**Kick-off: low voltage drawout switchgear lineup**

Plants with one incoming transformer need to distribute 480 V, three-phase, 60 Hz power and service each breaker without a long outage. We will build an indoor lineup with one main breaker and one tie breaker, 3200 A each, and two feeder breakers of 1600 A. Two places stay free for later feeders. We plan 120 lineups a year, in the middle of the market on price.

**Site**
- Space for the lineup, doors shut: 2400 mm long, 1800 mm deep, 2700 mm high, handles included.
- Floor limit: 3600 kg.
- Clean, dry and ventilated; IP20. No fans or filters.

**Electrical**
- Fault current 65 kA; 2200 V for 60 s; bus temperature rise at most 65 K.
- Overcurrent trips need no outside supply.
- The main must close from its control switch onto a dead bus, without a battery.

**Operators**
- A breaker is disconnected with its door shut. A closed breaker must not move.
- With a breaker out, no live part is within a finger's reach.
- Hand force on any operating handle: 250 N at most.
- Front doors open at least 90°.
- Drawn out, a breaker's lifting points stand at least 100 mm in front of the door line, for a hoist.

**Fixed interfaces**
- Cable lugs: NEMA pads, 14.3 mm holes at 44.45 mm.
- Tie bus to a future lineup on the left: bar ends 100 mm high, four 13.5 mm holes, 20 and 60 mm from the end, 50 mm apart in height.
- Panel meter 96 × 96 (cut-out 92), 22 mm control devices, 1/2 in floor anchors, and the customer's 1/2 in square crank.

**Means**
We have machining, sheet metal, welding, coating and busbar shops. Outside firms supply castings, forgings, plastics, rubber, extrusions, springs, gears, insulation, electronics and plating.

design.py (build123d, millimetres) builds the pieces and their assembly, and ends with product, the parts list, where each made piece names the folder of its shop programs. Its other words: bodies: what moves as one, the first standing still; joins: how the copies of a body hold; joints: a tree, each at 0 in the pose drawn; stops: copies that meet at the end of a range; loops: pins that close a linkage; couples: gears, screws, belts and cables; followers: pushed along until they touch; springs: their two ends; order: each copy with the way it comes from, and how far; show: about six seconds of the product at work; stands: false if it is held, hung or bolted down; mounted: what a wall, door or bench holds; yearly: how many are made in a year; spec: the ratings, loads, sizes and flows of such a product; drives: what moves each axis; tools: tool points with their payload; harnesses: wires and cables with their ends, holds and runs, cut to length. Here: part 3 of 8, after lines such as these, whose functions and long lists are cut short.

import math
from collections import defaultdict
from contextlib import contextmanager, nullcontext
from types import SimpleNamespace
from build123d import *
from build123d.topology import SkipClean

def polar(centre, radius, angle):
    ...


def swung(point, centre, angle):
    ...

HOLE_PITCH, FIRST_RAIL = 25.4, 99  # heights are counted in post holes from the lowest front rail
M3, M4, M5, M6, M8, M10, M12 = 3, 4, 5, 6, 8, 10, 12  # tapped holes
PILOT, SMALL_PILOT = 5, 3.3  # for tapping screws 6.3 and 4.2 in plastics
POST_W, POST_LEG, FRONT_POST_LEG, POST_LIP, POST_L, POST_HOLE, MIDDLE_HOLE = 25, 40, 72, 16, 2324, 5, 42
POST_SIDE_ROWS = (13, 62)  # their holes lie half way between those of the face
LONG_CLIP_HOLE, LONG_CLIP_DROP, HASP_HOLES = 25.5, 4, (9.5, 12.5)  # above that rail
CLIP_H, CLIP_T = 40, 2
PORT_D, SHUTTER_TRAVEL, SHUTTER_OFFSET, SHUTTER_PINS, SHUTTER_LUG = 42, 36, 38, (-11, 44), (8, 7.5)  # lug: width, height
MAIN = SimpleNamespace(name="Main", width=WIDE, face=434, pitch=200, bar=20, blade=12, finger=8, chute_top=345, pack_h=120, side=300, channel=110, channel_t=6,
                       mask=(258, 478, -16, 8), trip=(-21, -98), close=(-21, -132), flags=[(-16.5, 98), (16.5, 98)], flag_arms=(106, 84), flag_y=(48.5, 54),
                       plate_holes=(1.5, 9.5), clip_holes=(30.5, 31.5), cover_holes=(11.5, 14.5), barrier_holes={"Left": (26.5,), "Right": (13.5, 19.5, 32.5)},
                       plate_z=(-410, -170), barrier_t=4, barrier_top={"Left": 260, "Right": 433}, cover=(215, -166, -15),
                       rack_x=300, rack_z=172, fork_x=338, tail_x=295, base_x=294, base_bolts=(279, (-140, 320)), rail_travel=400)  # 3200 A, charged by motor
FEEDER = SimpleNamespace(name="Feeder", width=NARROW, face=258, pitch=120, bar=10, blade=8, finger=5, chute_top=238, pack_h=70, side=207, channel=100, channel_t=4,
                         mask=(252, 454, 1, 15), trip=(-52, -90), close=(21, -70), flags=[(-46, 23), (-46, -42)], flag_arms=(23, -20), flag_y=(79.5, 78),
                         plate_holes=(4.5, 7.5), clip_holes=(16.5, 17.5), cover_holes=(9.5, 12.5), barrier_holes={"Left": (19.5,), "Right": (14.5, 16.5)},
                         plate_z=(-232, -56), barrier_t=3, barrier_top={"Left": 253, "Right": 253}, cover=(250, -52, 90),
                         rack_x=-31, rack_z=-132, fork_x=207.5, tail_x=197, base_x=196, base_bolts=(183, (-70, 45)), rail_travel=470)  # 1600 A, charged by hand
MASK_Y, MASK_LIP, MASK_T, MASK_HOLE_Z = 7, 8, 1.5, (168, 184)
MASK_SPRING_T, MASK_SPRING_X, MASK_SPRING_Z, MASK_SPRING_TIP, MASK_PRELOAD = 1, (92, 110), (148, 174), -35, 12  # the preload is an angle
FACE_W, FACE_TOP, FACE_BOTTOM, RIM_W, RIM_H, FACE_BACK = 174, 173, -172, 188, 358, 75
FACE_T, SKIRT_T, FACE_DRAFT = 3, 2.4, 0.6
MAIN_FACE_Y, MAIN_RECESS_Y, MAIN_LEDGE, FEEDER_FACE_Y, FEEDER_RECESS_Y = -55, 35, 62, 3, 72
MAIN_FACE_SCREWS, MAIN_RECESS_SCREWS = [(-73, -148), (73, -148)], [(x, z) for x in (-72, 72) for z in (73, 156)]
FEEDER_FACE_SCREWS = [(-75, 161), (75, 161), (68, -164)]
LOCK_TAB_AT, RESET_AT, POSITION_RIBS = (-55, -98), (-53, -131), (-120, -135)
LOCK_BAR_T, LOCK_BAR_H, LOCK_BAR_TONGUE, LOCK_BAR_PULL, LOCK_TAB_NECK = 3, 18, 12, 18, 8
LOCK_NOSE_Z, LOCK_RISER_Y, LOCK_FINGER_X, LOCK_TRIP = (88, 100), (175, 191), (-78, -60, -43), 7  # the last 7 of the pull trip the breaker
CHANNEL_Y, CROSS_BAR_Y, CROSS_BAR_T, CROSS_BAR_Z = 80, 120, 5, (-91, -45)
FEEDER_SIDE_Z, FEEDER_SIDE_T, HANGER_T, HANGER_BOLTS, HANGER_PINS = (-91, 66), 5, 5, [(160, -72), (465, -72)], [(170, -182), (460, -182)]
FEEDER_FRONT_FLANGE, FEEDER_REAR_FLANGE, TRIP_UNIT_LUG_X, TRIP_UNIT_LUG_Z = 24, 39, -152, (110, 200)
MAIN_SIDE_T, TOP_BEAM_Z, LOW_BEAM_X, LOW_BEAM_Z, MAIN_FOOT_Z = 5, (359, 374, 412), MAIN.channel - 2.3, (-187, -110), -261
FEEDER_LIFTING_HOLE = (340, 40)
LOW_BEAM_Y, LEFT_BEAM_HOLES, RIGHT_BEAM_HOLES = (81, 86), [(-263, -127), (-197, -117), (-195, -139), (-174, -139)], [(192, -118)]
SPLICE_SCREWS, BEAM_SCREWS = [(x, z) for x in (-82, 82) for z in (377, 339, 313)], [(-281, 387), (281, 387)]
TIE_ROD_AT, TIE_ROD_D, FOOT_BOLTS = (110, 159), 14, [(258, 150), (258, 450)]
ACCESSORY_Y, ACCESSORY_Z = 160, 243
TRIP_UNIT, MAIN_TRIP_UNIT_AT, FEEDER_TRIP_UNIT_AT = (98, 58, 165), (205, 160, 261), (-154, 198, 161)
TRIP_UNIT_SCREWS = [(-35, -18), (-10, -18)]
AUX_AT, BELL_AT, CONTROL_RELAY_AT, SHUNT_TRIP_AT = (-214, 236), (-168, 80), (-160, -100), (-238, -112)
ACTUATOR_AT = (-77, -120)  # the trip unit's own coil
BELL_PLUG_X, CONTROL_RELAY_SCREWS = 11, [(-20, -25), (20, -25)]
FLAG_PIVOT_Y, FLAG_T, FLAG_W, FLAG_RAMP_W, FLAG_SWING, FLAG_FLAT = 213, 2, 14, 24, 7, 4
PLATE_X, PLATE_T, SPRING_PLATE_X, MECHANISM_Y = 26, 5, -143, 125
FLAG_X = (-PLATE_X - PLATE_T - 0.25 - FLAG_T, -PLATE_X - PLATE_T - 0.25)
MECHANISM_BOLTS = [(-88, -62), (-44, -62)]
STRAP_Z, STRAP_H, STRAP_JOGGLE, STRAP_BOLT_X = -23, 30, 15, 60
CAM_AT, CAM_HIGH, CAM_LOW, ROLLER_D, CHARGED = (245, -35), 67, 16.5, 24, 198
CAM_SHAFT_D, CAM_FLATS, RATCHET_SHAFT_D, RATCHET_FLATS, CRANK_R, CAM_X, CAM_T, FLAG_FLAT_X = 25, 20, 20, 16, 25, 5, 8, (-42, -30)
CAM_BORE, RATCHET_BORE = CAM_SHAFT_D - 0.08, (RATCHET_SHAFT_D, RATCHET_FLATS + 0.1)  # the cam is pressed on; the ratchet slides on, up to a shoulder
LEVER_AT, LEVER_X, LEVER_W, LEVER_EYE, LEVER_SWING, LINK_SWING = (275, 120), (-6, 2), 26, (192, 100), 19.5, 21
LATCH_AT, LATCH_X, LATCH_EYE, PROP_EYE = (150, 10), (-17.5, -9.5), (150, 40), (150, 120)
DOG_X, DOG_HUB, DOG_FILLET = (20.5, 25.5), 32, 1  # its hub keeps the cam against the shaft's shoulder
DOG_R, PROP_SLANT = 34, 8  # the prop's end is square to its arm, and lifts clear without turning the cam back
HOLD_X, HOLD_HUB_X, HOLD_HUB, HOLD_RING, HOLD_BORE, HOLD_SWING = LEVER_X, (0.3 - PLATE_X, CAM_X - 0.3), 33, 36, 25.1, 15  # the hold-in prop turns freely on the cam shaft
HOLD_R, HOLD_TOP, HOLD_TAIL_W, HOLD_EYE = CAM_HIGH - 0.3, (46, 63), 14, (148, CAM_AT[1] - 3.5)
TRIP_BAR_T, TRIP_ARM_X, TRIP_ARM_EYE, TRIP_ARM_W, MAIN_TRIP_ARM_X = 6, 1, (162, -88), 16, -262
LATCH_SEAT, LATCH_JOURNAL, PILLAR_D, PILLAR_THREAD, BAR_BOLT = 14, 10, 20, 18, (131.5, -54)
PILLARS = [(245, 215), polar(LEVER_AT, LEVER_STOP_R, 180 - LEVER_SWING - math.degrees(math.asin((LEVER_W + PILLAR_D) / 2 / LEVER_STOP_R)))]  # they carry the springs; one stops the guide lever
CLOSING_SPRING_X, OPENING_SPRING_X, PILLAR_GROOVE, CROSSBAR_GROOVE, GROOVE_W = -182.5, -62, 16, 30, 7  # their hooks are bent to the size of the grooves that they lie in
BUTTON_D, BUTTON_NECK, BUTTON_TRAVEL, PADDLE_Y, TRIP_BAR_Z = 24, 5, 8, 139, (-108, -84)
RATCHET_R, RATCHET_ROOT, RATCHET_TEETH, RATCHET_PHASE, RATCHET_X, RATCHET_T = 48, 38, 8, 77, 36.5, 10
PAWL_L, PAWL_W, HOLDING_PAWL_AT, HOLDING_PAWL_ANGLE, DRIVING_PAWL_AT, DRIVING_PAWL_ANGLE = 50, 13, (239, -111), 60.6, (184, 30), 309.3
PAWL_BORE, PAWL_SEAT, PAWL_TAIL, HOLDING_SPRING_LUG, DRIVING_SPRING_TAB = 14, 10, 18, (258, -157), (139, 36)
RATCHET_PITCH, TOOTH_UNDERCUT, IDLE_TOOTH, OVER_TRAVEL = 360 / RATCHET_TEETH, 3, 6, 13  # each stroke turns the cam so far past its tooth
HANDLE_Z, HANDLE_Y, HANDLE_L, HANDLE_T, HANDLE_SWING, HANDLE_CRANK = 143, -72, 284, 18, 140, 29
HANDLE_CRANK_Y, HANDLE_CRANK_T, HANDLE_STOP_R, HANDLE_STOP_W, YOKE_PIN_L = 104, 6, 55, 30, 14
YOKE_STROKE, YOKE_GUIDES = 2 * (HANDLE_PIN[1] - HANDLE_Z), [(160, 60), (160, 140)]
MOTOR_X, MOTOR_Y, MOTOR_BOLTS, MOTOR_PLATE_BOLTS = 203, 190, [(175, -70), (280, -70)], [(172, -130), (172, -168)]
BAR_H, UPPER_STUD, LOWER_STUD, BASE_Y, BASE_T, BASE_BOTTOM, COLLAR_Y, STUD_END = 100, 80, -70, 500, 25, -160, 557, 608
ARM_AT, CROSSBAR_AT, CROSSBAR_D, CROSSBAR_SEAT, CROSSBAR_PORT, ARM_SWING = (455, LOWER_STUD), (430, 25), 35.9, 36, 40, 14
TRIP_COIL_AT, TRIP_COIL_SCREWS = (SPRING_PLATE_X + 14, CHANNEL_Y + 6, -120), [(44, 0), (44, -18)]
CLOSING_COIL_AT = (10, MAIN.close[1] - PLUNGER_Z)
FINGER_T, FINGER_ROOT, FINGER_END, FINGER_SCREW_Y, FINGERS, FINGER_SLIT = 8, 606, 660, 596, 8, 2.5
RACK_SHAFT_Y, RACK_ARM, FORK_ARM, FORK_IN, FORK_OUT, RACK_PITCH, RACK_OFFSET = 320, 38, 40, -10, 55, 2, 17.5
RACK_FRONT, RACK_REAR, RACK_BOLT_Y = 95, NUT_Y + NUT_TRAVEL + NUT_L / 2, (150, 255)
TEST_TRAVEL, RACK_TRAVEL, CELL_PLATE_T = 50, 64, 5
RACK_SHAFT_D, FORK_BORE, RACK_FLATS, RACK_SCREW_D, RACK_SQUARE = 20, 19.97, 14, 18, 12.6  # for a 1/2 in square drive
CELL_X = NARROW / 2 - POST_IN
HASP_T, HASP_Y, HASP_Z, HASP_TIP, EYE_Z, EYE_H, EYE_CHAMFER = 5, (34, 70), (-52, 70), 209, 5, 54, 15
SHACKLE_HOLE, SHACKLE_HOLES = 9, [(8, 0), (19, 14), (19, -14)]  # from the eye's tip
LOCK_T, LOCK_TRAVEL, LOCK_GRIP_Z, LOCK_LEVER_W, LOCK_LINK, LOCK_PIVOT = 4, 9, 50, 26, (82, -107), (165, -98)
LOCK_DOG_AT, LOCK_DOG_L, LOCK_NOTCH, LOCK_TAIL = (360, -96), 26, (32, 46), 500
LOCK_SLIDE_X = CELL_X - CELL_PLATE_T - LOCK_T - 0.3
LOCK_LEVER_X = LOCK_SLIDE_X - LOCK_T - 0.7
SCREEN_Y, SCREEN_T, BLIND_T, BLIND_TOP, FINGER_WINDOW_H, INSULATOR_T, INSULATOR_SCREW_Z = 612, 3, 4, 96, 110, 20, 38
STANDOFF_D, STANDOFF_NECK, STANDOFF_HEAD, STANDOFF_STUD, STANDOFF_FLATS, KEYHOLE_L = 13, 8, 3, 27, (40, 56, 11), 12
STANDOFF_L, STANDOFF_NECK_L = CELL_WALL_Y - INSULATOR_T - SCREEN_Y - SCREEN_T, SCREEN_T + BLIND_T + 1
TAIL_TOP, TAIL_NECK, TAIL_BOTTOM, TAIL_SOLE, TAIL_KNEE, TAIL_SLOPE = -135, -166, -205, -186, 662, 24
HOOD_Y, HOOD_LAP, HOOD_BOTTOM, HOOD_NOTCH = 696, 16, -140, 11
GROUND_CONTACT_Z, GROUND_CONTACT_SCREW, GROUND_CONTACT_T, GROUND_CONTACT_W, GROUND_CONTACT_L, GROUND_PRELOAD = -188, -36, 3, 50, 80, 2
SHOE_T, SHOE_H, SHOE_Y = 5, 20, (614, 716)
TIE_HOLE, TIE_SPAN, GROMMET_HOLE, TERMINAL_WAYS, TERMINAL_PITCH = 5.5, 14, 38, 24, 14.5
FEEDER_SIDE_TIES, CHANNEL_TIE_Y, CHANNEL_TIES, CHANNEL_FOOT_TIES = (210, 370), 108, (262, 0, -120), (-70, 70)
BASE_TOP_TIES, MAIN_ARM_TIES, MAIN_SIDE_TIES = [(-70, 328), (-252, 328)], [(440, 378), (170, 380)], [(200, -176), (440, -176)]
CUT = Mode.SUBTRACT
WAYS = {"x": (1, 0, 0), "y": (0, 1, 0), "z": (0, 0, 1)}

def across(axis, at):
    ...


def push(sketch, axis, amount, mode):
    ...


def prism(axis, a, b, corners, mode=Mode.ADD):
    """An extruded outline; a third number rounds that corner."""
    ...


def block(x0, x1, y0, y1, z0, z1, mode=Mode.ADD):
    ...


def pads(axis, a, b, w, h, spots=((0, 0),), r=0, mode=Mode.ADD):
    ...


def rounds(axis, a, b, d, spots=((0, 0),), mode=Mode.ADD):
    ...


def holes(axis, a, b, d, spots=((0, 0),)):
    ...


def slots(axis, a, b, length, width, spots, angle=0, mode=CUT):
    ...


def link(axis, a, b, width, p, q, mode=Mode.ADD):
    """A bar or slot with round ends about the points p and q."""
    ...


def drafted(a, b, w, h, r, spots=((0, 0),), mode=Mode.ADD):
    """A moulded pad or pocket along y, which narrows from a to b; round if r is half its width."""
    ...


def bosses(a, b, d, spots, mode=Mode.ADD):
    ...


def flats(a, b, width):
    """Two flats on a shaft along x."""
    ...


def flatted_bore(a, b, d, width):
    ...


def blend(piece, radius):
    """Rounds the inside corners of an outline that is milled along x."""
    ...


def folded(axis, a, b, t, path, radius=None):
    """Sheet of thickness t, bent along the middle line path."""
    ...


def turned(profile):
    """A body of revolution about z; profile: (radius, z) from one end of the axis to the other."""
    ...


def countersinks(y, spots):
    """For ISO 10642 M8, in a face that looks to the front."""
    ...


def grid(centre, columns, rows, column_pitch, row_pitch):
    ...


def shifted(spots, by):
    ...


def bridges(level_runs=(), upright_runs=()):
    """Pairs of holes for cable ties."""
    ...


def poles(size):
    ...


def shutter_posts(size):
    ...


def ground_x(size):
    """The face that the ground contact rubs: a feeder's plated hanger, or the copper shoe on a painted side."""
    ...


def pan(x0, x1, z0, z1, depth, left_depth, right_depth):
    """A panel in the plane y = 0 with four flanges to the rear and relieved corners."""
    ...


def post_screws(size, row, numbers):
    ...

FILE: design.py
def clip_jaw(z, h, leg):
    """Reaches round the post's corner, behind the door's flange."""
    folded("z", z - h / 2, z + h / 2, CLIP_T, [(-CLIP_T / 2, leg), (-CLIP_T / 2, -CLIP_T / 2), (11, -CLIP_T / 2)])


def make_door_clip():
    with BuildPart() as clip:
        clip_jaw(0, CLIP_H, 26)
        holes("x", -CLIP_T, 0, 7, grid((POST_SIDE_ROWS[0], 0), 1, 2, 0, HOLE_PITCH))
    return clip.part


def make_long_door_clip():
    low = -LONG_CLIP_DROP * HOLE_PITCH
    with BuildPart() as clip:
        clip_jaw(0, CLIP_H, FRONT_POST_LEG)
        block(-CLIP_T, 0, 24, 34, low, 0)
        clip_jaw(low, 56, 44)
        holes("x", -CLIP_T, 0, 7, [(y, 0) for y in POST_SIDE_ROWS])
    return clip.part


def padlock_eye(x0, y0, t, z):
    """A flange at y0, folded inward from a plate at x0."""
    folded("z", z - EYE_H / 2, z + EYE_H / 2, t, [(x0 + t / 2, HASP_Y[0]), (x0 + t / 2, y0 + t / 2), (HASP_TIP, y0 + t / 2)])
    for side in (-1, 1):
        edge = z + side * EYE_H / 2
        prism("y", y0, y0 + t, [(HASP_TIP, edge), (HASP_TIP + EYE_CHAMFER, edge), (HASP_TIP, edge - side * EYE_CHAMFER)], CUT)
    holes("y", y0, y0 + t, SHACKLE_HOLE, shifted(SHACKLE_HOLES, (HASP_TIP, z)))


def make_padlock_hasp():
    x0 = CELL_X - HASP_T
    with BuildPart() as hasp:
        block(x0, CELL_X, HASP_Y[0], HASP_Y[1] - 2 * HASP_T, *HASP_Z)
        padlock_eye(x0, HASP_Y[1], HASP_T, EYE_Z)
        holes("x", x0, CELL_X, 6.4, post_screws(FEEDER, 0, HASP_HOLES))
    return hasp.part


def make_padlock_slide():
    """Pushed down, its eye lines up with the hasp's."""
    t, x0, x1, front, rear, (y, z) = LOCK_T, LOCK_SLIDE_X, LOCK_SLIDE_X + LOCK_T, HASP_Y[0], HASP_Y[1] - 3 * LOCK_T, LOCK_PIVOT
    neck = LOCK_GRIP_Z - 2 * t
    with BuildPart() as slide:
        prism("x", x0, x1, [(front, neck), (front, -44, 3), (53, -44, 3), (53, z - 19, 4), (y + 12, z - 10, 6), (y + 12, z + 20, 6), (83, z + 20, 6), (83, -34, 4), (rear, -34, 4), (rear, neck)])
        folded("y", front, rear - t, t, [(x0 + t / 2, neck), (x0 + t / 2, LOCK_GRIP_Z), (x0 - 18, LOCK_GRIP_Z)])
        padlock_eye(x0, HASP_Y[1] - t - 0.5, t, EYE_Z + LOCK_TRAVEL)
        for u, v in (post_screws(FEEDER, 0, HASP_HOLES)[0], LOCK_PIVOT):
            link("x", x0, x1, 8.2, (u, v + 0.1), (u, v + LOCK_TRAVEL - 0.1), CUT)
        holes("x", x0, x1, M6, [LOCK_LINK])
    return slide.part


def make_locking_lever():
    """The slide lifts its dog into the notch of a breaker at Disconnect; its tail outweighs the slide, and lets the dog down again."""
    t, x0, x1, half, (y, z), (dog_y, dog_z) = LOCK_T, LOCK_LEVER_X, LOCK_LEVER_X + LOCK_T, LOCK_LEVER_W / 2, LOCK_LINK, LOCK_DOG_AT
    low = dog_z + 2.5 * t
    with BuildPart() as lever:
        prism("x", x0, x1, [(y - 24, z - half - 3, 8), (dog_y - 30, low), (LOCK_TAIL, low, 6), (LOCK_TAIL, low + 3 * half, 6), (y - 24, z + half - 3, 3)])
        folded("y", dog_y - LOCK_DOG_L / 2, dog_y + LOCK_DOG_L / 2, t, [(x0 + t / 2, low), (x0 + t / 2, dog_z), (FEEDER.side - FEEDER_SIDE_T + 1, dog_z)])
        slots("x", x0, x1, 12, 8.2, [LOCK_LINK])
        holes("x", x0, x1, 8.1, [LOCK_PIVOT])
    return lever.part


def blind_lift(size):
    """The blind moves this far both up and to the right: the width of a window."""
    return size.bar + 2 * FINGER_T + 4


def tail(size):
    """From the bottom of a breaker's side to the rear, and back over the ramp that lifts the blind"""
    drop = blind_lift(size) + 1
    end = TAIL_KNEE + drop / math.tan(math.radians(TAIL_SLOPE))
    return [(590, TAIL_BOTTOM, 10), (610, TAIL_SOLE, 10), (end, TAIL_SOLE, 4), (end, TAIL_TOP - drop, 2), (TAIL_KNEE, TAIL_TOP, 5), (590, TAIL_TOP, 10), (550, TAIL_NECK, 10)]


def finger_windows(size, y0, y1):
    pads("y", y0, y1, blind_lift(size), FINGER_WINDOW_H, [(x, z) for x in poles(size) for z in (UPPER_STUD, LOWER_STUD)], 4.5, CUT)


def keyhole(y0, y1, width, eye, end):
    link("y", y0, y1, width, eye, end, CUT)
    holes("y", y0, y1, STANDOFF_D + 1, [eye])


def stab_screen(size):
    """A hood that reaches back to the insulator all round the stabs, and lies on its top edge"""
    half, top, depth = size.pitch + 75, UPPER_STUD + BLIND_TOP + SCREEN_T, HOOD_Y - SCREEN_Y
    with BuildPart() as hood:
        pan(-half, half, HOOD_BOTTOM, top, depth + HOOD_LAP, depth, depth)
        block(-half, half, depth, depth + HOOD_LAP, HOOD_BOTTOM, 0, CUT)
        finger_windows(size, 0, SCREEN_T)
        for x, z in shutter_posts(size):
            keyhole(0, SCREEN_T, STANDOFF_NECK + 0.2, (x, z - KEYHOLE_L), (x, z - 0.1))
        if size is MAIN:
            pads("z", top - SCREEN_T, top, HOOD_NOTCH, 44, [(x, depth) for x in poles(size)], 3, CUT)  # for the wires of the metering transformers
    return hood.part


def stab_blind(size):
    """Falls across the screen's windows on its greased, slanted slots when the breaker is drawn out"""
    top, lift = UPPER_STUD + BLIND_TOP, blind_lift(size)
    with BuildPart() as plate:
        pads("y", -BLIND_T, 0, 2 * size.tail_x + 14 + lift, top - TAIL_TOP, [(lift / 2, (top + TAIL_TOP) / 2)], 2)
        finger_windows(size, -BLIND_T, 0)
        for x, z in shutter_posts(size):
            keyhole(-BLIND_T, 0, STANDOFF_NECK + 0.4, polar((x, z), -KEYHOLE_L, 45), polar((x + lift, z + lift), -0.2, 45))
    return plate.part


def make_ground_contact():
    """Rubs on the breaker's tail, at x = 0, from Disconnect to Connected. Free, it stands further out by its preload, which gives 170 N. Its foot lies on bare steel"""
    t, reach = GROUND_CONTACT_T, GROUND_CONTACT_L
    with BuildPart() as leaf:
        folded("z", -GROUND_CONTACT_W / 2, GROUND_CONTACT_W / 2, t, [(GROUND_CONTACT_SCREW - 14, -t / 2), (-14, -t / 2), (-14, 36 - reach), (-t / 2, 10 - reach), (-t / 2, -10 - reach), (-10, -24 - reach)], 2 * t)
        holes("y", -t, 0, 9, [(GROUND_CONTACT_SCREW, 0)])
    return leaf.part


def make_ground_shoe():
    with BuildPart() as shoe:
        block(ground_x(MAIN), MAIN.tail_x, *SHOE_Y, TAIL_SOLE + 2, TAIL_SOLE + 2 + SHOE_H)
    return shoe.part


def make_shutter_post():
    """Clamps the stab insulator to the cell wall; screen and blind hang on its neck"""
    r, neck, head, (low, high, spanner) = STANDOFF_D / 2, STANDOFF_NECK / 2, STANDOFF_L + STANDOFF_NECK_L, STANDOFF_FLATS
    with BuildPart() as post:
        turned([*shank(M6, STANDOFF_STUD), (r, 0), (r, STANDOFF_L), (neck, STANDOFF_L), (neck, head), (r, head), (r, head + STANDOFF_HEAD - 1), (r - 1, head + STANDOFF_HEAD)])
        pads("z", low, high, STANDOFF_D, 4, grid((0, 0), 1, 2, 0, spanner + 4), mode=CUT)
    return post.part


def make_secondary_socket():
    with BuildPart() as socket:
        block(-32, 32, -87, 0, 15, 38)
        block(-32, 32, -4, 0, 38, 60)
        holes("y", -4, 0, 7, grid((0, 50), 2, 1, 40, 0))
    return socket.part


def make_secondary_plug():  # its brushes stay on the socket's strips from Connected to Test
    with BuildPart() as plug:
        block(-30, 30, 0, 165, -12, 15)
        holes("y", 0, 16, 6, [(0, 0)])
        rounds("y", -5, 0, 6, [(20, 0)])
    return plug.part


# ---------------------------------------------------------------- breaker frames and faces
def feeder_side():
    """Half of the frame: its front flange runs on to the middle as the cross bar."""
    t, x1, (z0, z1) = FEEDER_SIDE_T, FEEDER.side, FEEDER_SIDE_Z
    x0, x, front, rear, edge = x1 - t, x1 - t / 2, CROSS_BAR_Y + t / 2, BASE_Y - t / 2, x1 - FEEDER_FRONT_FLANGE
    with BuildPart() as side:
        folded("z", z0, z1, t, [(0, front), (x, front), (x, rear), (x1 - FEEDER_REAR_FLANGE, rear)])
        prism("y", CROSS_BAR_Y, MECHANISM_Y, [(0, CROSS_BAR_Z[1]), (edge, CROSS_BAR_Z[1], 8), (edge, z1, 6), (edge + 8, z1), (edge + 8, z1 + t), (0, z1 + t)], CUT)
        holes("x", x0, x1, 9, HANGER_BOLTS)
        holes("x", x0, x1, CROSSBAR_PORT, [CROSSBAR_AT])
        holes("x", x0, x1, 24, [FEEDER_LIFTING_HOLE])
        holes("y", BASE_Y - t, BASE_Y, 8, base_bolts(FEEDER)[2:])
    return side.part


def make_right_feeder_side():
    with BuildPart() as side:
        add(feeder_side())
        holes("y", CROSS_BAR_Y, MECHANISM_Y, 10, [FEEDER.close])
        pads("x", FEEDER.side - FEEDER_SIDE_T, FEEDER.side, *LOCK_NOTCH, [(LOCK_DOG_AT[0] + RACK_TRAVEL - 1, FEEDER_SIDE_Z[0])], 2, CUT)  # for the locking lever
    return side.part


def make_left_feeder_side():
    t, x0, (x, y, z), (low, high) = FEEDER_SIDE_T, -FEEDER.side, FEEDER_TRIP_UNIT_AT, TRIP_UNIT_LUG_Z
    with BuildPart() as side:
        add(feeder_side())
        mirror(about=Plane.YZ, mode=Mode.REPLACE)
        prism("x", x0, x0 + t, [(y + 3 * t, FEEDER_SIDE_Z[1]), (y + 90, FEEDER_SIDE_Z[1]), (y + 45, high, 10), (y + 3 * t, high)])  # carries the trip unit
        folded("z", low, high, t, [(x0 + t / 2, y + 3 * t), (x0 + t / 2, y + t / 2), (TRIP_UNIT_LUG_X, y + t / 2)])
        holes("y", y, y + t, 4.5, shifted(TRIP_UNIT_SCREWS, (x, z)))
        holes("y", CROSS_BAR_Y, MECHANISM_Y, 8, MECHANISM_BOLTS)
        holes("y", CROSS_BAR_Y, MECHANISM_Y, 10, [FEEDER.trip])
        holes("x", x0, x0 + t, TIE_HOLE, bridges([(tie, sum(FEEDER_SIDE_Z) / 2) for tie in FEEDER_SIDE_TIES]))
    return side.part


def make_main_cross_bar():
    with BuildPart() as bar:
        block(-125, MAIN.channel, CROSS_BAR_Y, CROSS_BAR_Y + CROSS_BAR_T, *CROSS_BAR_Z)
        holes("y", CROSS_BAR_Y, CROSS_BAR_Y + CROSS_BAR_T, 8, MECHANISM_BOLTS)
        pads("y", CROSS_BAR_Y, CROSS_BAR_Y + CROSS_BAR_T, LOCK_BAR_T + 6, LOCK_BAR_H + 6, [LOCK_TAB_AT], 1, CUT)
    return bar.part


def make_hanger():
    with BuildPart() as plate:
        prism("x", 0, HANGER_T, [(130, TAIL_BOTTOM, 8), *tail(FEEDER), (478, TAIL_NECK, 8), (478, -55, 4),
                                 (300, -55, 4), (290, -85, 6), (200, -85, 6), (190, -55, 4), (130, -55, 4)])
        holes("x", 0, HANGER_T, 8, HANGER_BOLTS)
        holes("x", 0, HANGER_T, 10, HANGER_PINS)
        holes("x", 0, HANGER_T, RACK_SHAFT_D + 0.3, [(RACK_SHAFT_Y, FEEDER.rack_z - RACK_ARM)])
    return plate.part


def make_hanger_pin():
    with BuildPart() as pin:
        turned([(4.5, -HANGER_T), (5.02, 0.5 - HANGER_T), (5.02, 0), (9, 0), (9, 17.6), (6, 17.6), (6, 21.6)])
    return pin.part


def feeder_shutter_pins():
    return [(FEEDER.rack_x - RACK_OFFSET + x, FEEDER.rack_z - SHUTTER_OFFSET) for x in SHUTTER_PINS]


def flag_pivots(size):
    return [(FLAG_PIVOT_Y, z) for z in size.flag_arms]


def front_channel(size, z0, z1):
    half, t = size.channel - size.channel_t / 2, size.channel_t
    folded("z", z0, z1, t, [(-half, CROSS_BAR_Y), (-half, CHANNEL_Y + t / 2), (half, CHANNEL_Y + t / 2), (half, CROSS_BAR_Y)])
    holes("y", CHANNEL_Y, CHANNEL_Y + t, 8.2, [size.trip, size.close])


def make_feeder_channel():
    y0, y1, root = CHANNEL_Y, CHANNEL_Y + FEEDER.channel_t, polar((0, 0), HANDLE_STOP_W / 2, HANDLE_SWING / 2)
    edge = [root, polar(root, 2 * HANDLE_STOP_R, HANDLE_SWING / 2 - 90), (HANDLE_STOP_R, -2 * HANDLE_STOP_R)]
    with BuildPart() as channel:
        front_channel(FEEDER, -192, 192)
        holes("y", y0, y1, 22, [(0, HANDLE_Z)])
        with BuildSketch(across("y", y0)) as stop, Locations((0, HANDLE_Z)):  # its ends stop the tail of the handle's crank
            Polygon(*[(-x, z) for x, z in edge], *edge[::-1], align=None)
            Circle(HANDLE_STOP_R + 6, mode=Mode.INTERSECT)
            Circle(HANDLE_STOP_R - 4, mode=CUT)
        push(stop.sketch, "y", y1 - y0, CUT)
        holes("y", y0, y1, 32, [(FEEDER.rack_x - RACK_OFFSET, FEEDER.rack_z)])
        holes("y", y0, y1, 4, feeder_shutter_pins())
        holes("y", y0, y1, 4.5, FEEDER_FACE_SCREWS)
        pads("y", y0, y1, 38, 132, [(FEEDER.flags[0][0], -9)], 3, CUT)  # for the flags
    return channel.part


def make_main_channel():
    with BuildPart() as channel:
        front_channel(MAIN, LOW_BEAM_Z[0], TOP_BEAM_Z[0])
        holes("y", CHANNEL_Y, CHANNEL_Y + 6, 27, grid((0, 338), 2, 1, 100, 0))
        holes("y", CHANNEL_Y, CHANNEL_Y + 6, 5, MAIN_RECESS_SCREWS + grid((0, 300), 2, 1, 64, 0))
        holes("y", CHANNEL_Y, CHANNEL_Y + 6, 4.5, coil_screws(CLOSING_COIL_AT) + coil_screws(ACTUATOR_AT))
        pads("y", CHANNEL_Y, CHANNEL_Y + 6, MAIN.channel_t, LOCK_BAR_H + 0.6, [LOCK_TAB_AT], mode=CUT)  # for the lock bar
        pads("y", CHANNEL_Y, CHANNEL_Y + 6, 74, 78, [(0, MAIN.flags[0][1])], 3, CUT)  # for the flags
        countersinks(CHANNEL_Y, [s for s in SPLICE_SCREWS if s[1] < TOP_BEAM_Z[0]])
        holes("x", -MAIN.channel, MAIN.channel, TIE_ROD_D + 1, [TIE_ROD_AT])
        holes("x", -MAIN.channel, MAIN.channel, TIE_HOLE, [(CHANNEL_TIE_Y - 6, z) for z in CHANNEL_TIES])
        holes("y", CHANNEL_Y, CHANNEL_Y + 6, TIE_HOLE, [(x, LOW_BEAM_Z[0] + 10) for x in CHANNEL_FOOT_TIES])
    return channel.part

def make_top_beam():
    low, end, top = TOP_BEAM_Z
    with BuildPart() as beam:
        folded("x", -305, 305, 6, [(CHANNEL_Y + 3, low), (CHANNEL_Y + 3, top - 3), (CHANNEL_Y + 50, top - 3)])
        for side in (-1, 1):
            prism("y", CHANNEL_Y, CHANNEL_Y + 6, [(side * 178, low), (side * 182, end, 6), (side * 305, end), (side * 305, low)], CUT)
        countersinks(CHANNEL_Y, [s for s in SPLICE_SCREWS if s[1] > low] + BEAM_SCREWS)
        holes("y", CHANNEL_Y, CHANNEL_Y + 6, 6.5, [(-250, 387), (-183, 387), *grid((0, 368), 2, 1, 304, 0)])
        holes("y", CHANNEL_Y, CHANNEL_Y + 6, 12, [(-231, end - 2)])
    return beam.part


def make_splice_plate():
    with BuildPart() as plate:
        prism("y", 0, 6, [(-94, 300), (-70, 300), (-70, 358, 5), (70, 358, 5), (70, 300), (94, 300), (94, 392), (-94, 392)])
        holes("y", 0, 6, 8, SPLICE_SCREWS)
    return plate.part


def main_side():
    t, x1 = MAIN_SIDE_T, MAIN.side
    x0, x, front, rear = x1 - t, x1 - t / 2, CHANNEL_Y + 6, BASE_Y - 2 * t
    with BuildPart() as plate:
        prism("x", x0, x1, [(100, TAIL_BOTTOM), *tail(MAIN), (rear - t, TAIL_NECK), (rear - t, -160), (rear, -160),
                            (rear, 397), (front + 2 * t, 397), (front + 2 * t, 377), (120, 360), (380, 345, 20), (380, 258, 20),
                            (RACK_FRONT, 258, 3), (RACK_FRONT, 40, 3), (330, 40, 15), (330, -15, 15), (250, -15), (100, LOW_BEAM_Z[1])])
        folded("z", *LOW_BEAM_Z, t, [(x, 100), (x, sum(LOW_BEAM_Y) / 2), (LOW_BEAM_X, sum(LOW_BEAM_Y) / 2)])
        folded("y", 100, 480, t, [(x, TAIL_BOTTOM), (x, -215), (x - 14, MAIN_FOOT_Z + t / 2), (240, MAIN_FOOT_Z + t / 2)])
        folded("z", -160, 340, t, [(x, rear - t), (x, BASE_Y - t / 2), (262, BASE_Y - t / 2)])  # carries the pole base
        folded("z", 377, 397, t, [(x, 120), (x, front + t / 2), (266, front + t / 2)])  # carries the top beam
        holes("z", MAIN_FOOT_Z, MAIN_FOOT_Z + t, 11, FOOT_BOLTS)
        holes("y", BASE_Y - t, BASE_Y, 8, base_bolts(MAIN)[2:])
        holes("y", front, front + t, 8, BEAM_SCREWS[1:])
        holes("x", x0, x1, TIE_ROD_D + 0.3, [TIE_ROD_AT])
        holes("x", x0, x1, RACK_SHAFT_D + 0.3, [(RACK_SHAFT_Y, MAIN.rack_z - RACK_ARM)])
        holes("x", x0, x1, CROSSBAR_PORT, [CROSSBAR_AT])
        holes("x", x0, x1, 24, [(122, 122), (320, 373)])  # the last one takes the lifting hook
        holes("x", x0, x1, 6.6, [(y, MAIN.rack_z) for y in RACK_BOLT_Y])
        holes("x", x0, x1, 9, [(115, 235), (115, 208), (160, 100), (185, 100)])
        holes("x", x0, x1, TIE_HOLE, bridges(MAIN_ARM_TIES + MAIN_SIDE_TIES))
    return plate.part


def make_right_main_side():
    with BuildPart() as plate:
        add(main_side())
        holes("y", *LOW_BEAM_Y, 4.5, RIGHT_BEAM_HOLES)
        holes("y", *LOW_BEAM_Y, 8, MOTOR_PLATE_BOLTS)
    return plate.part


def make_left_main_side():
    with BuildPart() as plate:
        add(main_side())
        mirror(about=Plane.YZ, mode=Mode.REPLACE)
        holes("y", *LOW_BEAM_Y, 4.5, coil_screws(SHUNT_TRIP_AT) + shifted(CONTROL_RELAY_SCREWS, CONTROL_RELAY_AT) + LEFT_BEAM_HOLES)
    return plate.part


def coil_screws(at):
    return grid((at[0], at[1] - 14), 1, 2, 0, 14)


def aux_screws():
    return grid((AUX_AT[0], ACCESSORY_Z), 2, 1, 70, 0)


def make_accessory_bar():
    half = MAIN.side - MAIN_SIDE_T
    with BuildPart() as bar:
        block(-half, half, ACCESSORY_Y, ACCESSORY_Y + 5, ACCESSORY_Z - 12.5, ACCESSORY_Z + 12.5)
        holes("y", ACCESSORY_Y, ACCESSORY_Y + 5, 4.5, aux_screws() + shifted(TRIP_UNIT_SCREWS, MAIN_TRIP_UNIT_AT[::2]))
    return bar.part


def make_alarm_bracket():
    with BuildPart() as bracket:
        folded("z", 52, 100, 2, [(-294, 100), (-294, 121), (-207, 121), (-207, 141), (-152, 141)])
        holes("y", 140, 142, 4.5, grid((BELL_AT[0] - 10, 76), 2, 1, 30, 0))
        holes("y", 120, 122, 5, [(-216, 62), (-216, 90), (-230, 76)])
    return bracket.part


def make_motor_plate():
    with BuildPart() as plate:
        folded("z", LOW_BEAM_Z[0], LOW_BEAM_Z[1], 6, [(155, CHANNEL_Y + 9), (MOTOR_X - 3, CHANNEL_Y + 9), (MOTOR_X - 3, 120)])
        prism("x", MOTOR_X - 6, MOTOR_X, [(120, LOW_BEAM_Z[0]), (200, LOW_BEAM_Z[0], 10), (300, -95, 10), (300, 0, 10), (200, 40, 10), (120, 40, 4)])
        holes("x", MOTOR_X - 6, MOTOR_X, 9, MOTOR_BOLTS)
        link("x", MOTOR_X - 6, MOTOR_X, 24, CAM_AT, (320, CAM_AT[1]), CUT)
        holes("y", CHANNEL_Y + 6, CHANNEL_Y + 12, 9, MOTOR_PLATE_BOLTS)
    return plate.part


def mask(size):
    """Slides on the escutcheon behind its rim, and stays at the shut door while the breaker is racked out."""
    w, h, z, depth = size.mask
    t, x1, z0, z1, lip = MASK_T, w / 2, z - h / 2, z + h / 2, FACE_W / 2 + 0.3 + MASK_T / 2
    with BuildPart() as trim:
        folded("z", z0 + 2 * t, z1 - 2 * t, t, [(t / 2 - x1, depth), (t / 2 - x1, t / 2), (x1 - t / 2, t / 2), (x1 - t / 2, depth)])
        folded("x", 2 * t - x1, x1 - 2 * t, t, [(depth, z0 + t / 2), (t / 2, z0 + t / 2), (t / 2, z1 - t / 2), (depth, z1 - t / 2)])
        pads("y", 0, t, FACE_W + 0.6 + 4 * t, FACE_TOP - FACE_BOTTOM + 1, [(0, (FACE_TOP + FACE_BOTTOM) / 2)], 9, CUT)
        for side in (-1, 1):
            folded("z", -75, 140, t, [(side * (lip + 10), t / 2), (side * lip, t / 2), (side * lip, MASK_LIP)])
        holes("y", 0, t, 4, [(side * (x1 - 10), row) for side in (-1, 1) for row in (z0 + 11, *MASK_HOLE_Z, z1 - 11)])
    return trim.part


def make_mask_spring():
    """Clamped under the escutcheon's upper bosses. Its two legs keep the mask forward, with 10 N at Connected and 25 N at Disconnect"""
    t, (inner, outer), (low, top), z = MASK_SPRING_T, MASK_SPRING_X, MASK_SPRING_Z, MASK_SPRING_TIP
    back, heel = CHANNEL_Y - t / 2, MASK_Y + MASK_T + 0.2
    with BuildPart() as leaf:
        block(-outer, outer, CHANNEL_Y - t, CHANNEL_Y, low, top)
        for side in (-1, 1):
            folded("x", *sorted((side * inner, side * outer)), t, [(back, low), (back, low - 6), (heel, z), (heel + 3, z - 10)], 5 * t)
        for large, small in zip(MAIN_RECESS_SCREWS[1::2], FEEDER_FACE_SCREWS):
            link("y", CHANNEL_Y - t, CHANNEL_Y, 5.2, large, small, CUT)
        holes("y", CHANNEL_Y - t, CHANNEL_Y, 34, [(0, HANDLE_Z)])
    return leaf.part


def escutcheon_body(front):
    """It narrows both ways from its rim."""
    with BuildPart() as body:
        for end in (min(front, 0), FACE_BACK):
            drafted(MASK_Y, end, FACE_W, FACE_TOP - FACE_BOTTOM, 9, [(0, (FACE_TOP + FACE_BOTTOM) / 2)])
        for z, travel in zip(POSITION_RIBS, (TEST_TRAVEL, RACK_TRAVEL)):  # their ends come out of the mask at Test and at Disconnect
            drafted(MASK_Y, MASK_Y + travel, FACE_W + 3, 5, 1.5, [(0, z)])
        pads("y", 4, MASK_Y, RIM_W, RIM_H, r=15.5)
        split(bisect_by=across("y", front), keep=Keep.BOTTOM)
    return body.part


def escutcheon_hollow(side_view):
    """The room behind the face, within an outline as seen from the side"""
    inset = 2 * SKIRT_T + 1.5
    with BuildPart() as room:
        drafted(FACE_BACK, MAIN_FACE_Y, FACE_W - inset, FACE_TOP - FACE_BOTTOM - inset, 6, [(0, (FACE_TOP + FACE_BOTTOM) / 2)])
        prism("x", -FACE_W, FACE_W, [(FACE_BACK, FACE_TOP), (FACE_BACK, FACE_BOTTOM), *side_view], Mode.INTERSECT)
    return room.part


def feeder_recess(wall=0):
    with BuildPart() as recess:
        for y, z, w, h in ((FEEDER_FACE_Y, -35, 166, 266), (FEEDER_RECESS_Y + wall, -59, 152, 194)):
            with BuildSketch(across("y", y)), Locations((0, z)):
                RectangleRounded(w + 2 * wall, h + 2 * wall, 5 + wall)
        loft()
    return recess.part


def main_recess():
    with BuildPart() as recess:
        drafted(MAIN_FACE_Y, MAIN_RECESS_Y, 166, 107, 5, [(0, MAIN_LEDGE + 53.5)])
    return recess.part


def make_feeder_escutcheon():
    behind, floor = FEEDER_FACE_Y + FACE_T, FEEDER_RECESS_Y
    with BuildPart() as face:
        add(escutcheon_body(FEEDER_FACE_Y))
        add(feeder_recess(), mode=CUT)
        add(escutcheon_hollow([(48, FACE_BOTTOM), (48, 66), (behind, 104), (behind, FACE_TOP)]) - feeder_recess(FACE_T), mode=CUT)
        bosses(behind, 30, 26, [(0, HANDLE_Z)])
        bosses(30, FEEDER_FACE_Y, 17, [(0, HANDLE_Z)], CUT)
        pads("y", floor - 1, floor, 80, 22, [(17, 19)], 1)  # raised land for the name
        bosses(floor, floor - 6, BUTTON_D + 6, [FEEDER.trip, FEEDER.close])
        holes("y", floor - 6, FACE_BACK, BUTTON_D + 0.6, [FEEDER.trip, FEEDER.close])
        holes("y", floor, FACE_BACK, PORT_D - 1, [(FEEDER.rack_x - RACK_OFFSET, FEEDER.rack_z)])
        pads("y", floor, FACE_BACK, 27, 19, FEEDER.flags, 1, CUT)
        bosses(behind, CHANNEL_Y - MASK_SPRING_T, 11, FEEDER_FACE_SCREWS[:2])
        bosses(48, CHANNEL_Y, 13, FEEDER_FACE_SCREWS[2:])
        holes("y", CHANNEL_Y - 12, CHANNEL_Y, SMALL_PILOT, FEEDER_FACE_SCREWS)
    return face.part


def make_main_escutcheon():
    front, behind, floor = MAIN_FACE_Y, MAIN_FACE_Y + FACE_T, MAIN_RECESS_Y + FACE_T
    with BuildPart() as face:
        add(escutcheon_body(front))
        add(main_recess(), mode=CUT)
        add(escutcheon_hollow([(behind, FACE_BOTTOM), (behind, MAIN_LEDGE - FACE_T), (floor, MAIN_LEDGE - FACE_T + 1), (floor, FACE_TOP)]), mode=CUT)
        bosses(floor, CHANNEL_Y, 12, MAIN_RECESS_SCREWS[::2])
        bosses(floor, CHANNEL_Y - MASK_SPRING_T, 12, MAIN_RECESS_SCREWS[1::2])
        bosses(CHANNEL_Y, MAIN_RECESS_Y, 6.4, MAIN_RECESS_SCREWS, CUT)
        pads("y", MAIN_RECESS_Y, floor, 27, 20, MAIN.flags, 1, CUT)
        bosses(front, front - 4, BUTTON_D + 5, [MAIN.trip])
        holes("y", front - 4, behind, BUTTON_D + 0.6, [MAIN.trip, MAIN.close])
        bosses(front, front - 12, 9, [RESET_AT])  # the reset knob is moulded on
        pads("y", front, behind, 8, 20, [LOCK_TAB_AT], mode=CUT)
        bosses(behind, front + 10, 10, MAIN_FACE_SCREWS)
        holes("y", front, front + 10, SMALL_PILOT, MAIN_FACE_SCREWS)
    return face.part


def make_face_plate():
    with BuildPart() as plate:
        pads("y", -1.5, 0, 166, 229, [(0, -53)], 4)
        holes("y", -1.5, 0, BUTTON_D + 6, [MAIN.trip, MAIN.close])
        holes("y", -1.5, 0, 10, [RESET_AT])
        pads("y", -1.5, 0, 9, 21, [LOCK_TAB_AT], mode=CUT)
        holes("y", -1.5, 0, 4.5, MAIN_FACE_SCREWS)
    return plate.part


def make_lock_tab():
    with BuildPart() as tab:
        pads("y", -1.5, LOCK_TAB_NECK, 7.4, 19.4)
        prism("y", -6, -1.5, [(-5, -12, 2), (5, -12, 2), (5, 12, 2), (-5, 12, 2), (-5, 4, 1.5), (-19, 4, 3), (-19, -4, 3), (-5, -4, 1.5)])
        pads("y", -3, LOCK_TAB_NECK, LOCK_BAR_T + 0.1, LOCK_BAR_TONGUE + 0.1, mode=CUT)
    return tab.part


def make_lock_bar():
    """Pulled out by the lock tab, it shows the hole for a padlock. Its nose has then drawn the trip bar's finger forward: the breaker is open, and stays trip-free"""
    (x, z), half, tongue, neck, (front, rear), (chin, top) = LOCK_TAB_AT, LOCK_BAR_H / 2, LOCK_BAR_TONGUE / 2, MAIN_FACE_Y + LOCK_TAB_NECK, LOCK_RISER_Y, LOCK_NOSE_Z
    knee, nose, under = CHANNEL_Y + MAIN.channel_t + LOCK_BAR_PULL, PADDLE_Y + TRIP_BAR_T + LOCK_BAR_PULL - LOCK_TRIP, TRIP_BAR_Z[0] - 5
    foot = under + front - rear
    with BuildPart() as bar:
        prism("x", x - LOCK_BAR_T / 2, x + LOCK_BAR_T / 2, [
            (MAIN_FACE_Y - 2, z - tongue), (MAIN_FACE_Y - 2, z + tongue), (neck, z + tongue), (neck, z + half), (knee + 14, z + half, 6), (knee + 14, under, 4), (front, under, 3),
            (front, chin, 3), (nose, chin, 2), (nose, top, 2), (rear, top, 8), (rear, foot, 8), (knee, foot, 6), (knee, z - half), (neck, z - half), (neck, z - tongue)])
        holes("x", x - LOCK_BAR_T, x + LOCK_BAR_T, 7, [(neck + 5, z)])
    return bar.part


def flag_arm(size, k, low, high):
    """From its pivot on the middle plate to a tab of two fields, which reaches from low to high about its window."""
    (x, z), y, arm, plane = size.flags[k], size.flag_y[k], size.flag_arms[k], sum(FLAG_X) / 2
    near, far = (max(x - 15, FLAG_X[1] + FLAG_T), x + 15) if x > plane else (FLAG_X[0] - FLAG_T, x - 15)
    folded("z", arm - FLAG_W / 2, arm + FLAG_W / 2, FLAG_T, [(plane, FLAG_PIVOT_Y), (plane, y), (far, y)])
    block(*sorted((near, far)), y - FLAG_T / 2, y + FLAG_T / 2, min(z + low, arm - FLAG_W / 2), max(z + high, arm + FLAG_W / 2))


def flag_ramp(size):
    """The middle line of the contact flag's ramp, which lies on the crossbar from open to closed."""
    closed, opened = Vector(CROSSBAR_AT), Vector(swung(swung(CROSSBAR_AT, ARM_AT, ARM_SWING), flag_pivots(size)[0], FLAG_SWING))
    way = (closed - opened).normalized()
    lift = Vector(-way.Y, way.X) * (CROSSBAR_D + FLAG_RAMP_W) / 2
    return [(end.X, end.Y) for end in (opened + lift - way * FLAG_W, closed + lift + way * FLAG_W / 2)]


def contact_flag(size):
    """The closed crossbar holds its tail up; as the contacts open, the tail sinks and lifts the tab by one field."""
    pivot, (knee, tip) = flag_pivots(size)[0], flag_ramp(size)
    with BuildPart() as flag:
        flag_arm(size, 0, -30, 11)
        link("x", *FLAG_X, FLAG_W + 2, pivot, knee)
        link("x", *FLAG_X, FLAG_RAMP_W, knee, tip)
        holes("x", *FLAG_X, 7.3, [pivot])
    return flag.part


def spring_flag(size):
    """Its heel lies under the cam shaft, whose flat lets it fall by one field when the spring is charged."""
    pivot, z = flag_pivots(size)[1], CAM_AT[1] - (CAM_SHAFT_D + FLAG_W) / 2
    with BuildPart() as flag:
        flag_arm(size, 1, -11, 29)
        link("x", *FLAG_X, FLAG_W + 2, pivot, (FLAG_PIVOT_Y - 15, z))
        link("x", *FLAG_X, FLAG_W, (FLAG_PIVOT_Y - 15, z), (CAM_AT[0] + 12, z))
        holes("x", *FLAG_X, 7.3, [pivot])
    return flag.part


def button(size, front):
    """Along z, from the paddle that it pushes."""
    clip, collar, top, r = PADDLE_Y - CHANNEL_Y - size.channel_t, PADDLE_Y - CHANNEL_Y + BUTTON_TRAVEL, PADDLE_Y - front, BUTTON_D / 2
    with BuildPart() as knob:
        turned([(3.5, 0), (4, 0.5), (4, clip - 0.75), (3, clip - 0.75), (3, clip), (4, clip), (4, collar), (r, collar), (r, top - 1), (r - 1, top)])
    return knob.part


def handle_casting():
    with BuildPart() as handle:
        with BuildSketch(across("y", HANDLE_Y)):
            Circle(25.5)
            with Locations((0, -HANDLE_L / 2)):
                RectangleRounded(35, HANDLE_L, 4)
        extrude(amount=HANDLE_T, dir=WAYS["y"])
        fillet(handle.faces().sort_by(Axis.Y)[0].edges(), 2.5)
        rounds("y", HANDLE_Y + HANDLE_T, FEEDER_FACE_Y - 0.5, 48)
        fillet([edge for edge in handle.edges().filter_by(GeomType.CIRCLE) if edge.is_closed and edge.is_interior], 1.2)
        holes("y", HANDLE_Y, HANDLE_Y + 1, 38)
        block(-10, 10, HANDLE_Y, HANDLE_Y + 1, 7 - HANDLE_L, 0, CUT)
    return handle.part


def make_handle():
    with BuildPart() as handle:
        add(handle_casting())
        holes("y", -40, FEEDER_FACE_Y, 16)
        holes("x", -26, 26, 6, [(-20, 0)])  # cross pin
    return handle.part


# ---------------------------------------------------------------- stored-energy mechanism
def mechanism_side(side):
    """Its strap steps out round the middle pole, and takes the thrust of the closed contacts back to the pole base."""
    t, x, bolt = PLATE_T, PLATE_T / 2, PLATE_T / 2 + side * (STRAP_BOLT_X - PLATE_X - PLATE_T / 2)
    out, foot = x + side * STRAP_JOGGLE, BASE_Y - t / 2
    prism("x", 0, t, [(166, -153, 3), (310, -153, 8), (310, 25, 8), (265, 234, 8), (225, 234, 8), (205, 165), (MECHANISM_Y, 165, 3), (MECHANISM_Y, -82), (166, -82, 3)])
    folded("z", STRAP_Z - STRAP_H / 2, STRAP_Z + STRAP_H / 2, t, [(x, 300), (x, 322), (out, 348), (out, foot), (bolt + side * 12, foot)])
    holes("y", BASE_Y - t, BASE_Y, 8, [(bolt, STRAP_Z)])
    holes("x", 0, t, 25, [CAM_AT])
    holes("x", 0, t, LATCH_JOURNAL, [LEVER_AT, LATCH_AT])


def make_mechanism_plate():
    with BuildPart() as plate:
        mechanism_side(1)
        link("x", 0, PLATE_T, 24, HOLDING_SPRING_LUG, (HOLDING_SPRING[0].Y, HOLDING_SPRING[0].Z))
        link("x", 0, PLATE_T, 7, *[(end.Y, end.Z) for end in HOLDING_SPRING], CUT)
        holes("x", 0, PLATE_T, 2.5, [HOLDING_SPRING_LUG])
        holes("x", 0, PLATE_T, 9, PILLARS)
        holes("x", 0, PLATE_T, 6.4, [BAR_BOLT])
        holes("x", 0, PLATE_T, M6, YOKE_GUIDES)
        pawl_seat(0, PLATE_T, HOLDING_PAWL_AT)
    return plate.part


def make_middle_plate():
    with BuildPart() as plate:
        mechanism_side(-1)
        holes("x", 0, PLATE_T, PILLAR_D + 0.1, PILLARS)
        holes("x", 0, PLATE_T, M5, flag_pivots(MAIN) + flag_pivots(FEEDER))
        block(0, PLATE_T, MECHANISM_Y, MECHANISM_Y + 12, -82, -42, CUT)
    return plate.part


def make_spring_plate():
    with BuildPart() as plate:
        prism("x", -PLATE_T, 0, [(MECHANISM_Y, -145, 3), (PADDLE_Y - 1, -145, 3), (PADDLE_Y - 1, -82), (160, -82, 3), (160, -145, 3), (180, -145, 8), (274, -65, 15), (274, 40),
                                 (265, 234, 8), (220, 234, 8), (212, 0, 15), (MECHANISM_Y, -40, 3)])
        holes("x", -PLATE_T, 0, 32, [CAM_AT])
        holes("x", -PLATE_T, 0, PILLAR_D + 0.1, PILLARS)
        holes("x", -PLATE_T, 0, 4.5, shifted(TRIP_COIL_SCREWS, TRIP_COIL_AT[1:]))
    return plate.part


def make_mechanism_bar():
    with BuildPart() as bar:
        block(SPRING_PLATE_X, PLATE_X, MECHANISM_Y, MECHANISM_Y + 12, -82, -42)
        holes("y", MECHANISM_Y, MECHANISM_Y + 12, 9, MECHANISM_BOLTS)
        link("y", MECHANISM_Y, MECHANISM_Y + 12, 12, FEEDER.close, (40, FEEDER.close[1]), CUT)
        holes("x", PLATE_X - 16, PLATE_X, 6, [BAR_BOLT])
    return bar.part


def groove(x, width, root):
    """Round a rod along x."""
    with BuildSketch(across("x", x - width / 2)) as ring:
        Circle(root)
        Circle(root / 2, mode=CUT)
    push(ring.sketch, "x", width, CUT)


def pillar(left, spring_x):
    with BuildPart() as rod:
        rounds("x", left, PLATE_X, PILLAR_D)
        groove(spring_x, GROOVE_W, PILLAR_GROOVE)
        holes("x", PLATE_X - PILLAR_THREAD, PLATE_X, M8)
    return rod.part


def bush(bore, outside, length, flange=None):
    with BuildPart() as sleeve:
        rounds("z", -length + (flange[1] if flange else 0), 0, outside)
        if flange:
            rounds("z", 0, flange[1], flange[0])
        holes("z", -length, length, bore)
    return sleeve.part


def charged_flat(a, b, d, depth):
    """A flat on the cam shaft that looks down when the spring is charged."""
    with BuildSketch(across("x", a)) as outline, PolarLocations(d / 2, 1, 270 - CHARGED):
        Rectangle(2 * depth, d)
    push(outline.sketch, "x", b - a, CUT)


def cam_shaft(seat, end):
    """From seat to end it takes the ratchet or the motor."""
    with BuildPart() as shaft:
        rounds("x", -164, PLATE_X - 0.3, CAM_SHAFT_D - 0.05)
        rounds("x", PLATE_X - 0.3, end, RATCHET_SHAFT_D - 0.05)
        flats(CAM_X, PLATE_X - 0.3, CAM_FLATS + 0.02)
        flats(seat, end, RATCHET_FLATS + 0.02)
        charged_flat(*FLAG_FLAT_X, CAM_SHAFT_D, FLAG_FLAT)
    return shaft.part


def make_spring_crank():
    with BuildPart() as disc:
        rounds("x", -164, -152, 92)
        holes("x", -164, -152, 25)
        holes("x", -164, -152, 14, [(0, CRANK_R)])
    return disc.part


def make_crank_pin():
    with BuildPart() as pin:
        turned([(6.5, -12), (7.015, -11.5), (7.015, 0), (8, 0), (8, 32.5), (10, 34), (10, 36)])
    return pin.part


def make_cam():
    """It closes the contacts in 120 degrees; its high dwell gives the hold-in prop time to fall in, and its low one lets the latch reset."""
    high, low, centre = CAM_HIGH, CAM_LOW, (0, 0)
    with BuildPart() as cam:
        with BuildSketch(across("x", CAM_X)):
            with BuildLine():
                ThreePointArc(polar(centre, high, -90), polar(centre, high, 0), polar(centre, high, 80))
                ThreePointArc(polar(centre, high, 80), polar(centre, (high + low) / 2, 140), polar(centre, low, 200))
                ThreePointArc(polar(centre, low, 200), polar(centre, low, 235), polar(centre, low, 260))
                Line(polar(centre, low, 260), polar(centre, high, -90))
            make_face()
        extrude(amount=CAM_T)
        blend(cam, 6.5)
        flatted_bore(CAM_X, CAM_X + CAM_T, CAM_BORE, CAM_FLATS)
    return cam.part


def make_hold_in_prop():
    """The rising guide roller pushes it back, and it falls in under the roller: the contacts stay closed while the cam turns on and the spring is charged again.
    Tripped, the roller runs off its top to the front. Its tail lies on the mechanism bar."""
    centre, tail_end, half = (0, 0), MECHANISM_Y + 3 - CAM_AT[0], HOLD_TAIL_W / 2
    rear, front = (polar(centre, HOLD_R, angle) for angle in HOLD_TOP)
    with BuildPart() as prop:
        prism("x", *HOLD_X, [(0, -12), (52, -10, 20), (rear[0], rear[1] + 20), (front[0], front[1] + 10), front, (33, 10, 12), (0, 10)])
        rounds("x", *HOLD_X, 2 * HOLD_R, mode=Mode.INTERSECT)
        rounds("x", *HOLD_X, HOLD_RING)
        prism("x", *HOLD_X, [(0, half), (tail_end, half - 4, 3), (tail_end, -half), (0, -half)])
        blend(prop, 8.5)
        rounds("x", *HOLD_HUB_X, HOLD_HUB)
        fillet([edge for edge in prop.edges().filter_by(GeomType.CIRCLE) if edge.is_closed and edge.is_interior], DOG_FILLET)
        holes("x", *HOLD_HUB_X, HOLD_BORE)
        holes("x", *HOLD_X, 3, shifted([HOLD_EYE], (-CAM_AT[0], -CAM_AT[1])))
    return prop.part


def make_closing_dog():
    with BuildPart() as dog:
        rounds("x", *DOG_X, 52)
        prism("x", *DOG_X, [(0, 0), polar((0, 0), DOG_R, 90 - CHARGED), polar((0, 0), DOG_R, 75 - CHARGED), polar((0, 0), 25, 40 - CHARGED)])
        blend(dog, 3.2)
        rounds("x", CAM_X + CAM_T, DOG_X[0], DOG_HUB)
        fillet([edge for edge in dog.edges().filter_by(GeomType.CIRCLE).group_by(Axis.X)[1] if math.isclose(edge.radius, DOG_HUB / 2)], DOG_FILLET)
        flatted_bore(CAM_X + CAM_T, DOG_X[1], CAM_BORE, CAM_FLATS)
    return dog.part


def make_ratchet():
    """Four strokes take the spring past its dead centre. One tooth is left out, so that the handle then runs free."""
    corners = []
    for k in range(RATCHET_TEETH):
        angle = RATCHET_PHASE + k * RATCHET_PITCH
        if k == IDLE_TOOTH:
            corners += [polar((0, 0), (RATCHET_ROOT + RATCHET_R) / 2, angle + on) for on in (0, RATCHET_PITCH / 2)]
        else:
            corners += [(*polar((0, 0), RATCHET_ROOT - 0.5, angle), 0.6), polar((0, 0), RATCHET_R, angle - TOOTH_UNDERCUT)]
    with BuildPart() as wheel:
        prism("x", 0, RATCHET_T, corners)
        flatted_bore(0, RATCHET_T, *RATCHET_BORE)
    return wheel.part


def make_pawl():
    with BuildPart() as pawl:
        prism("x", 0, PAWL_W, [(-11, -11, 10), (-11, 11, 10), (7, 11, 10), (15, 0, 4), (PAWL_L, 0), (PAWL_L - 3, -5)])
        prism("x", 0, 4, [(-6, -3), (-6, 3), (-PAWL_TAIL - 3, 3, 2.9), (-PAWL_TAIL - 3, -3, 2.9)])
        fillet([edge for edge in pawl.edges().filter_by(Axis.X) if edge.length < 5 and edge.center().Y > -12], 3.2)
        holes("x", 0, 4, 2.5, [(-PAWL_TAIL, 0)])
        holes("x", 0, PAWL_W, PAWL_BORE)
    return pawl.part
